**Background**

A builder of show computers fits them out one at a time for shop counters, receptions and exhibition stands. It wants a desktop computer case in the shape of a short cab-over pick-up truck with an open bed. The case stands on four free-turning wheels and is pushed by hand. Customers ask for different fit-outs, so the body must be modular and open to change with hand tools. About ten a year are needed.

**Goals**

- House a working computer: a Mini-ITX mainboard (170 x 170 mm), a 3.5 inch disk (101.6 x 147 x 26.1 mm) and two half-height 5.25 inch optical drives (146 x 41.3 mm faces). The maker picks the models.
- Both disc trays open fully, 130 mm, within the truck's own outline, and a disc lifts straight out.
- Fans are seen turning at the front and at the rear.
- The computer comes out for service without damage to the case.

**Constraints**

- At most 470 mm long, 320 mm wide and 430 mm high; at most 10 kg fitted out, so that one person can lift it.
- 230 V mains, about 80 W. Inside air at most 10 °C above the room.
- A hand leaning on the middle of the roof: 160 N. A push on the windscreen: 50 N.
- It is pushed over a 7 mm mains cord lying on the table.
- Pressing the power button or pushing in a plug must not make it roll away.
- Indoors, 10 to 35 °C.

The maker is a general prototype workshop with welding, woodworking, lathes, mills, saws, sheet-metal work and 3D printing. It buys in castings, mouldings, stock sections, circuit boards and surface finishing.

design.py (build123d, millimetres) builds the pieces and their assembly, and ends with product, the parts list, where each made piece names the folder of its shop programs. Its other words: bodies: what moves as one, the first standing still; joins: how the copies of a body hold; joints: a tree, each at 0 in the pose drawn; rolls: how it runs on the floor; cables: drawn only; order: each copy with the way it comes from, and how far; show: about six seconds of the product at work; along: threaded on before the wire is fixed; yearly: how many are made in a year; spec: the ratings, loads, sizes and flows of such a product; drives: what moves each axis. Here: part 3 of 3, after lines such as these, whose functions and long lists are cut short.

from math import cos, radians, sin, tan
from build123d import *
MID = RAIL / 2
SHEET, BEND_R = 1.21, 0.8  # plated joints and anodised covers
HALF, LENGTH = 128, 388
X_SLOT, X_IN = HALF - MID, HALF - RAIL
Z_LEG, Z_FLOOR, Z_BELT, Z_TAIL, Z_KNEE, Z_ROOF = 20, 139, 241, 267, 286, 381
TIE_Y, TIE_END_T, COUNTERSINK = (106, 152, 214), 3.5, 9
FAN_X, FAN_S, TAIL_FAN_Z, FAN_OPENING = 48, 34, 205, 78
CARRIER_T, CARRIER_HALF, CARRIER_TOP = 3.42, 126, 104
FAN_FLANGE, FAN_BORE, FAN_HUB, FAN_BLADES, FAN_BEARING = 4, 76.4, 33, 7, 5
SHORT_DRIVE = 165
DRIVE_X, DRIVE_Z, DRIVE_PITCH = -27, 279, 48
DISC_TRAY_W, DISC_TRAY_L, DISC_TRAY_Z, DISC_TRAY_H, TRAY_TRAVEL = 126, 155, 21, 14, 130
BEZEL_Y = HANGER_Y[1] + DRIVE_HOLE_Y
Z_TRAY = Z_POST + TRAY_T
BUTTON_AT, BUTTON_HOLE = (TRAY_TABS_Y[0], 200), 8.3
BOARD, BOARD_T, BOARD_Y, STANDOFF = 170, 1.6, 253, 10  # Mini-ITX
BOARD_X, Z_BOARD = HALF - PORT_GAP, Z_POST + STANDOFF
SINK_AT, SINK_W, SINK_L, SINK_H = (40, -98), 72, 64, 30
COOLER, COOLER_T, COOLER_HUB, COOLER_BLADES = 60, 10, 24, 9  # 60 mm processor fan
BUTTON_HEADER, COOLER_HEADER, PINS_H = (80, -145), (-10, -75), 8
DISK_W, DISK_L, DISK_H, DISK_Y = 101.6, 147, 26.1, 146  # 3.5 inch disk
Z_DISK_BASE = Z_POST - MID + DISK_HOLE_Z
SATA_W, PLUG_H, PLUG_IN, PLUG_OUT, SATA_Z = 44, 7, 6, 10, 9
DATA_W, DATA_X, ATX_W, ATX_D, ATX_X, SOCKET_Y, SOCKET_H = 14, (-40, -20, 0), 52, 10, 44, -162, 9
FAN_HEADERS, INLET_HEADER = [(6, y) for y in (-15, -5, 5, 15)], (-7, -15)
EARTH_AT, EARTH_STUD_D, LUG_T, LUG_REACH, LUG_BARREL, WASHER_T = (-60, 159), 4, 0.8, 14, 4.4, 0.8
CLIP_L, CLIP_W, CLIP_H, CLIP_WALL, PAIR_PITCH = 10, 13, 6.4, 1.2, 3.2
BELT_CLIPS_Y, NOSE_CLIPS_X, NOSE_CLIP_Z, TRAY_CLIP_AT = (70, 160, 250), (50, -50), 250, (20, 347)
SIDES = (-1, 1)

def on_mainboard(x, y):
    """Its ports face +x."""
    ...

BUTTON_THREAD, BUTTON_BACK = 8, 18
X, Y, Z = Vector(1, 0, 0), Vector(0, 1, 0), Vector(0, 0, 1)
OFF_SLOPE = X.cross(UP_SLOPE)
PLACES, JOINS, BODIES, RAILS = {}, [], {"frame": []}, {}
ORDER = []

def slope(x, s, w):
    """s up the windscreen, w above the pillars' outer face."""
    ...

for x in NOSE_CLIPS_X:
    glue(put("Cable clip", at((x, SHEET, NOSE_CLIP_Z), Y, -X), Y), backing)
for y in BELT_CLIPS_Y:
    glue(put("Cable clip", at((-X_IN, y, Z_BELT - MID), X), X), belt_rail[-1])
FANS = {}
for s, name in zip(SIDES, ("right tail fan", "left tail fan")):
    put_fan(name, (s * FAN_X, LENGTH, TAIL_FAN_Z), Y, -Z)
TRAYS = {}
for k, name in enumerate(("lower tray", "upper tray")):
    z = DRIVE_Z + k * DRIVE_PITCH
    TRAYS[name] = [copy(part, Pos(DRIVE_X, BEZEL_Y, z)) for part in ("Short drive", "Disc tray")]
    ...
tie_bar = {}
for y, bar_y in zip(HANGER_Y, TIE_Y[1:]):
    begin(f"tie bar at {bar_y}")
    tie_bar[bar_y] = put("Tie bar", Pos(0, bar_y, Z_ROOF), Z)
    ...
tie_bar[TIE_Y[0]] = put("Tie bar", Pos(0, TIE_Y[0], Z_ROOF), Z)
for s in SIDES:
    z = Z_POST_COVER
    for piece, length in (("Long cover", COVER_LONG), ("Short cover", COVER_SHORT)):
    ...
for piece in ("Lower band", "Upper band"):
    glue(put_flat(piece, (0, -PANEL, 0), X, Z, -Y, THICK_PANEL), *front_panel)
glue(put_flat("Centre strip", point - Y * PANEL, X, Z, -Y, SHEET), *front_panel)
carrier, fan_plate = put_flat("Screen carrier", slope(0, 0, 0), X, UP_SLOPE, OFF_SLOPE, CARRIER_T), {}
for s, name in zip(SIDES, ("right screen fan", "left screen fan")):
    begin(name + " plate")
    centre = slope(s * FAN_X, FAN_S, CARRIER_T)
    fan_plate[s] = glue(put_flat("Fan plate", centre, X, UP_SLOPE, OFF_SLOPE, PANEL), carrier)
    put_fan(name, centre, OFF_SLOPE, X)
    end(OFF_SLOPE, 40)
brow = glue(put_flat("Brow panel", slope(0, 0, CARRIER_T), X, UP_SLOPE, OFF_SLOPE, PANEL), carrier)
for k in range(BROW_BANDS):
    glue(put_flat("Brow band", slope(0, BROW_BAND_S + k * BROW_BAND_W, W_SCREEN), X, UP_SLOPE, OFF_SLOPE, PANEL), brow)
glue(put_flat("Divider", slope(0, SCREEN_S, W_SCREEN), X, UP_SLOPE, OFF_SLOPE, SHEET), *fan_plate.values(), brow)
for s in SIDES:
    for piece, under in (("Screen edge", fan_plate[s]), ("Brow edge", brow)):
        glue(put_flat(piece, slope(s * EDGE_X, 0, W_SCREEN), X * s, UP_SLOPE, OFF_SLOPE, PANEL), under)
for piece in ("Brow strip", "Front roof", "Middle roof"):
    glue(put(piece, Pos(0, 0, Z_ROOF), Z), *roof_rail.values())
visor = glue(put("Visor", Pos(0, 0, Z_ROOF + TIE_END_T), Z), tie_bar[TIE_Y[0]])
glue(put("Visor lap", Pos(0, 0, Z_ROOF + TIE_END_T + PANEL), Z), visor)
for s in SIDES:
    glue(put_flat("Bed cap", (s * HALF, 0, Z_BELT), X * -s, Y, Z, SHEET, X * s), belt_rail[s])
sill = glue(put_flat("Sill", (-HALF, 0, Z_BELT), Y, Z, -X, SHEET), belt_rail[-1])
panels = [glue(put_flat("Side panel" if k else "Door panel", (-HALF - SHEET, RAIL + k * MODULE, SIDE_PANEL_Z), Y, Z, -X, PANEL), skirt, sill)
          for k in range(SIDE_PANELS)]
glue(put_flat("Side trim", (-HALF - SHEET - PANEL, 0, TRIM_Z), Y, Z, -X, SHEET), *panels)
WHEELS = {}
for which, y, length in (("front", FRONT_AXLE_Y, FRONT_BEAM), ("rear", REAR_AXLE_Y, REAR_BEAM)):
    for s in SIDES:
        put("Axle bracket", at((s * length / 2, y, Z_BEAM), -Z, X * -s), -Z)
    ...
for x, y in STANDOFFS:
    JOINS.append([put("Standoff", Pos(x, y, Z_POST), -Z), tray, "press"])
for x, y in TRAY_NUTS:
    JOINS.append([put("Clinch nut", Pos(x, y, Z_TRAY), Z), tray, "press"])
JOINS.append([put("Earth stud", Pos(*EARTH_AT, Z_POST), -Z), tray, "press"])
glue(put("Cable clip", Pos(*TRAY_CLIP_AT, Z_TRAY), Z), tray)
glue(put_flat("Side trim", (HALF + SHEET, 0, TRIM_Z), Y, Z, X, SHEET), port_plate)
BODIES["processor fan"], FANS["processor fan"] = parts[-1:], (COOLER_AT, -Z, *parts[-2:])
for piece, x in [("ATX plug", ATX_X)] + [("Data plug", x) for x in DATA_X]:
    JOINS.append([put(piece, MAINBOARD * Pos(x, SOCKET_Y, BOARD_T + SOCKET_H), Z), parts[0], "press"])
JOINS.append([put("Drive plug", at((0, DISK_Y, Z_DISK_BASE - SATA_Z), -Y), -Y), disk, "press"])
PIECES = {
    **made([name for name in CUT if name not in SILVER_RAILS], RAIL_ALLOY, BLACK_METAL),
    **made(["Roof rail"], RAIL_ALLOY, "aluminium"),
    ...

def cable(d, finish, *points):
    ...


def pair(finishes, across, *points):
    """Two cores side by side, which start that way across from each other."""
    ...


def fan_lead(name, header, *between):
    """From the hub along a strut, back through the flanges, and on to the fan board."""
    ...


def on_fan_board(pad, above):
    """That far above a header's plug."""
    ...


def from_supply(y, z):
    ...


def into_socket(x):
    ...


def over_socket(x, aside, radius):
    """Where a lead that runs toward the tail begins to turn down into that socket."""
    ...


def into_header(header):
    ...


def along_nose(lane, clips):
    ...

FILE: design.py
def along_belt(lane):
    return [((CLIP_H / 2 - X_IN, y + s * CLIP_L, Z_BELT - MID + lane * PAIR_PITCH / 2), Y) for y in BELT_CLIPS_Y for s in SIDES]


Z_PLUG = Z_BOARD + BOARD_T + SOCKET_H + PLUG_OUT
Z_LOWER, Z_UPPER, Z_DISK = DRIVE_Z + SATA_Z, DRIVE_Z + DRIVE_PITCH + SATA_Z, Z_DISK_BASE - SATA_Z
Y_DRIVE, Y_DISK = BEZEL_Y - SHORT_DRIVE - PLUG_OUT, DISK_Y - PLUG_OUT
Z_OVER, LOOM_R, DATA_R = DRIVE_Z - 22, 28, 20
TRAY_CLIP_RUN = [((TRAY_CLIP_AT[0] + s * 2 * CLIP_L, TRAY_CLIP_AT[1], Z_TRAY + CLIP_H / 2), -X) for s in (1, -1)]
CABLES = [
    cable(9, "black plastic", from_supply(120, 206), ((-6, 120, 210), -X), over_socket(ATX_X, 0, LOOM_R), into_socket(ATX_X)),
    cable(4, "black plastic", from_supply(42, 208), ((14, 42, 222), Z), ((14, 42, Z_LOWER - 16), Z), ((14, 57, Z_LOWER), Y), ((14, Y_DRIVE, Z_LOWER), Y)),
    cable(4, "black plastic", from_supply(33, 194), ((-3.5, 33, 226), Z), ((-3.5, 36, Z_LOWER), (0, 1, 3)), ((-3.5, Y_DRIVE, Z_UPPER), Y)),
    cable(4, "black plastic", from_supply(100, 178), ((14, 100, Z_DISK + 18), -Z), ((14, 118, Z_DISK), Y), ((14, Y_DISK, Z_DISK), Y)),
    cable(3, "dark grey plastic", ((3.5, Y_DRIVE, Z_UPPER), -Y), ((3.5, 36, Z_LOWER), (0, -1, -3)), ((3.5, 56, Z_OVER), Y), ((-48, 150, Z_PLUG + DATA_R), Y),
          over_socket(DATA_X[2], 12, DATA_R), into_socket(DATA_X[2])),
    cable(3, "dark grey plastic", ((-18, Y_DRIVE, Z_LOWER), -Y), ((-18, 57, Z_LOWER), -Y), ((-18, 43, Z_OVER + 15), -Z), ((-18, 58, Z_OVER), Y), ((-53, 140, Z_PLUG + DATA_R), Y),
          over_socket(DATA_X[1], 17, DATA_R), into_socket(DATA_X[1])),
    cable(3, "dark grey plastic", ((-18, Y_DISK, Z_DISK), -Y), ((-24, 120, Z_DISK + 16), (-1, 0, 2)), ((-58, 160, Z_PLUG + 12), Y),
          over_socket(DATA_X[0], 22, DATA_R), into_socket(DATA_X[0])),
    cable(3, "black plastic", from_supply(142, 172), ((-45, 142, 172), -X), ((-77, 180, 176), Y), ((-77, 285, 197), Y), (on_fan_board(INLET_HEADER, 0), -Z)),
    *fan_lead("right screen fan", FAN_HEADERS[0], ((-18, 22, 262), (-1, -1, -2)), *along_nose(-1, NOSE_CLIPS_X[1:]), *along_belt(-1), ((-82, 292, 214), (2, 1, -1))),
    *fan_lead("left screen fan", FAN_HEADERS[1], ((80, 22, 264), (-1, -1, -2)), *along_nose(1, NOSE_CLIPS_X), *along_belt(1), ((-84, 300, 219), (2, 1, -1))),
    *fan_lead("left tail fan", FAN_HEADERS[2], ((62, 349, 163), -X), *TRAY_CLIP_RUN, ((-38, 342, 186), (-1, -1, 3)), ((-54, 328, 203), (-2, -1, 0))),
    *fan_lead("right tail fan", FAN_HEADERS[3], ((-34, 353, 176), (-1, 0, 1)), ((-55, 341, 200), (-1, -1, 0))),
    *pair(("black plastic", "red plastic"), Y, ((HALF + SHEET - BUTTON_BACK, *BUTTON_AT), -X), ((0, 160, 195), -X), into_header(BUTTON_HEADER)),
    *pair(("black plastic", "red plastic"), X, ((*on_mainboard(SINK_AT[0] - COOLER / 2, COOLER_HEADER[1]), Z_BOARD + BOARD_T + SINK_H + 3), Y), into_header(COOLER_HEADER)),
    cable(2, "green plastic", from_supply(143, 162), ((EARTH_AT[0] + LUG_REACH, EARTH_AT[1], Z_TRAY + WASHER_T + LUG_BARREL / 2), -X)),
]

RPM = 6  # degrees a second
FAN_MOTORS = {"Fan frame": {"rated": 0.003, "peak": 0.006, "speed": 2200 * RPM}, "Cooler frame": {"rated": 0.001, "peak": 0.002, "speed": 4000 * RPM}}

product = {
    "name": "Truck computer case",
    "yearly": 10,
    "pieces": PIECES,
    "bodies": BODIES,
    "joins": JOINS,
    "joints": [
        *[{"name": name, "type": "hinge", "on": "frame", "moves": name, "at": centre, "axis": X} for name, centre in WHEELS.items()],
        *[{"name": name, "type": "hinge", "on": "frame", "moves": name, "at": (place * Pos(0, 0, -FAN_BEARING)).position, "axis": -out}
          for name, (place, out, _, _) in FANS.items()],  # clockwise seen from the outlet
        *[{"name": name, "type": "slide", "on": "frame", "moves": name, "axis": Y, "range": [0, TRAY_TRAVEL],
           "at": [DRIVE_X, BEZEL_Y, DRIVE_Z + k * DRIVE_PITCH + DISC_TRAY_Z + DISC_TRAY_H / 2]} for k, name in enumerate(TRAYS)],
    ],
    "drives": [
        *[{"joint": name, "by": [frame, rotor], **FAN_MOTORS[frame.split("-")[0]]} for name, (_, _, frame, rotor) in FANS.items()],
        *[{"joint": name, "by": parts, "rated": 3, "peak": 6, "speed": 90} for name, parts in TRAYS.items()],  # each drive's own motor and rack
    ],
    "rolls": {"along": [0, -1, 0], "wheels": [[name, BODIES[name][0]] for name in WHEELS]},
    "cables": CABLES,
    "order": ORDER,
    "show": [
        {"move": {"roll": 300}, "seconds": 1.8},
        {"move": {**{name: 1440 for name in FANS}, "upper tray": TRAY_TRAVEL}, "seconds": 1.5, "steady": True},
        {"move": {**{name: 2880 for name in FANS}, "upper tray": 0, "lower tray": TRAY_TRAVEL}, "seconds": 1.5, "steady": True},
        {"move": {**{name: 4320 for name in FANS}, "lower tray": 0}, "seconds": 1.5, "steady": True},
    ],
    "spec": {"grams": 7600, "size": [None, None, 387], "volts": 230, "watts": 80,
             "loads": [{"on": tie_bar[TIE_Y[1]], "newtons": 160, "way": -Z, "at": [0, TIE_Y[1], Z_ROOF + TIE_END_T]},  # a leaning hand
                       {"on": carrier, "newtons": 50, "way": -OFF_SLOPE, "at": slope(0, FAN_S, CARRIER_T)}]},  # a push on the windscreen
}
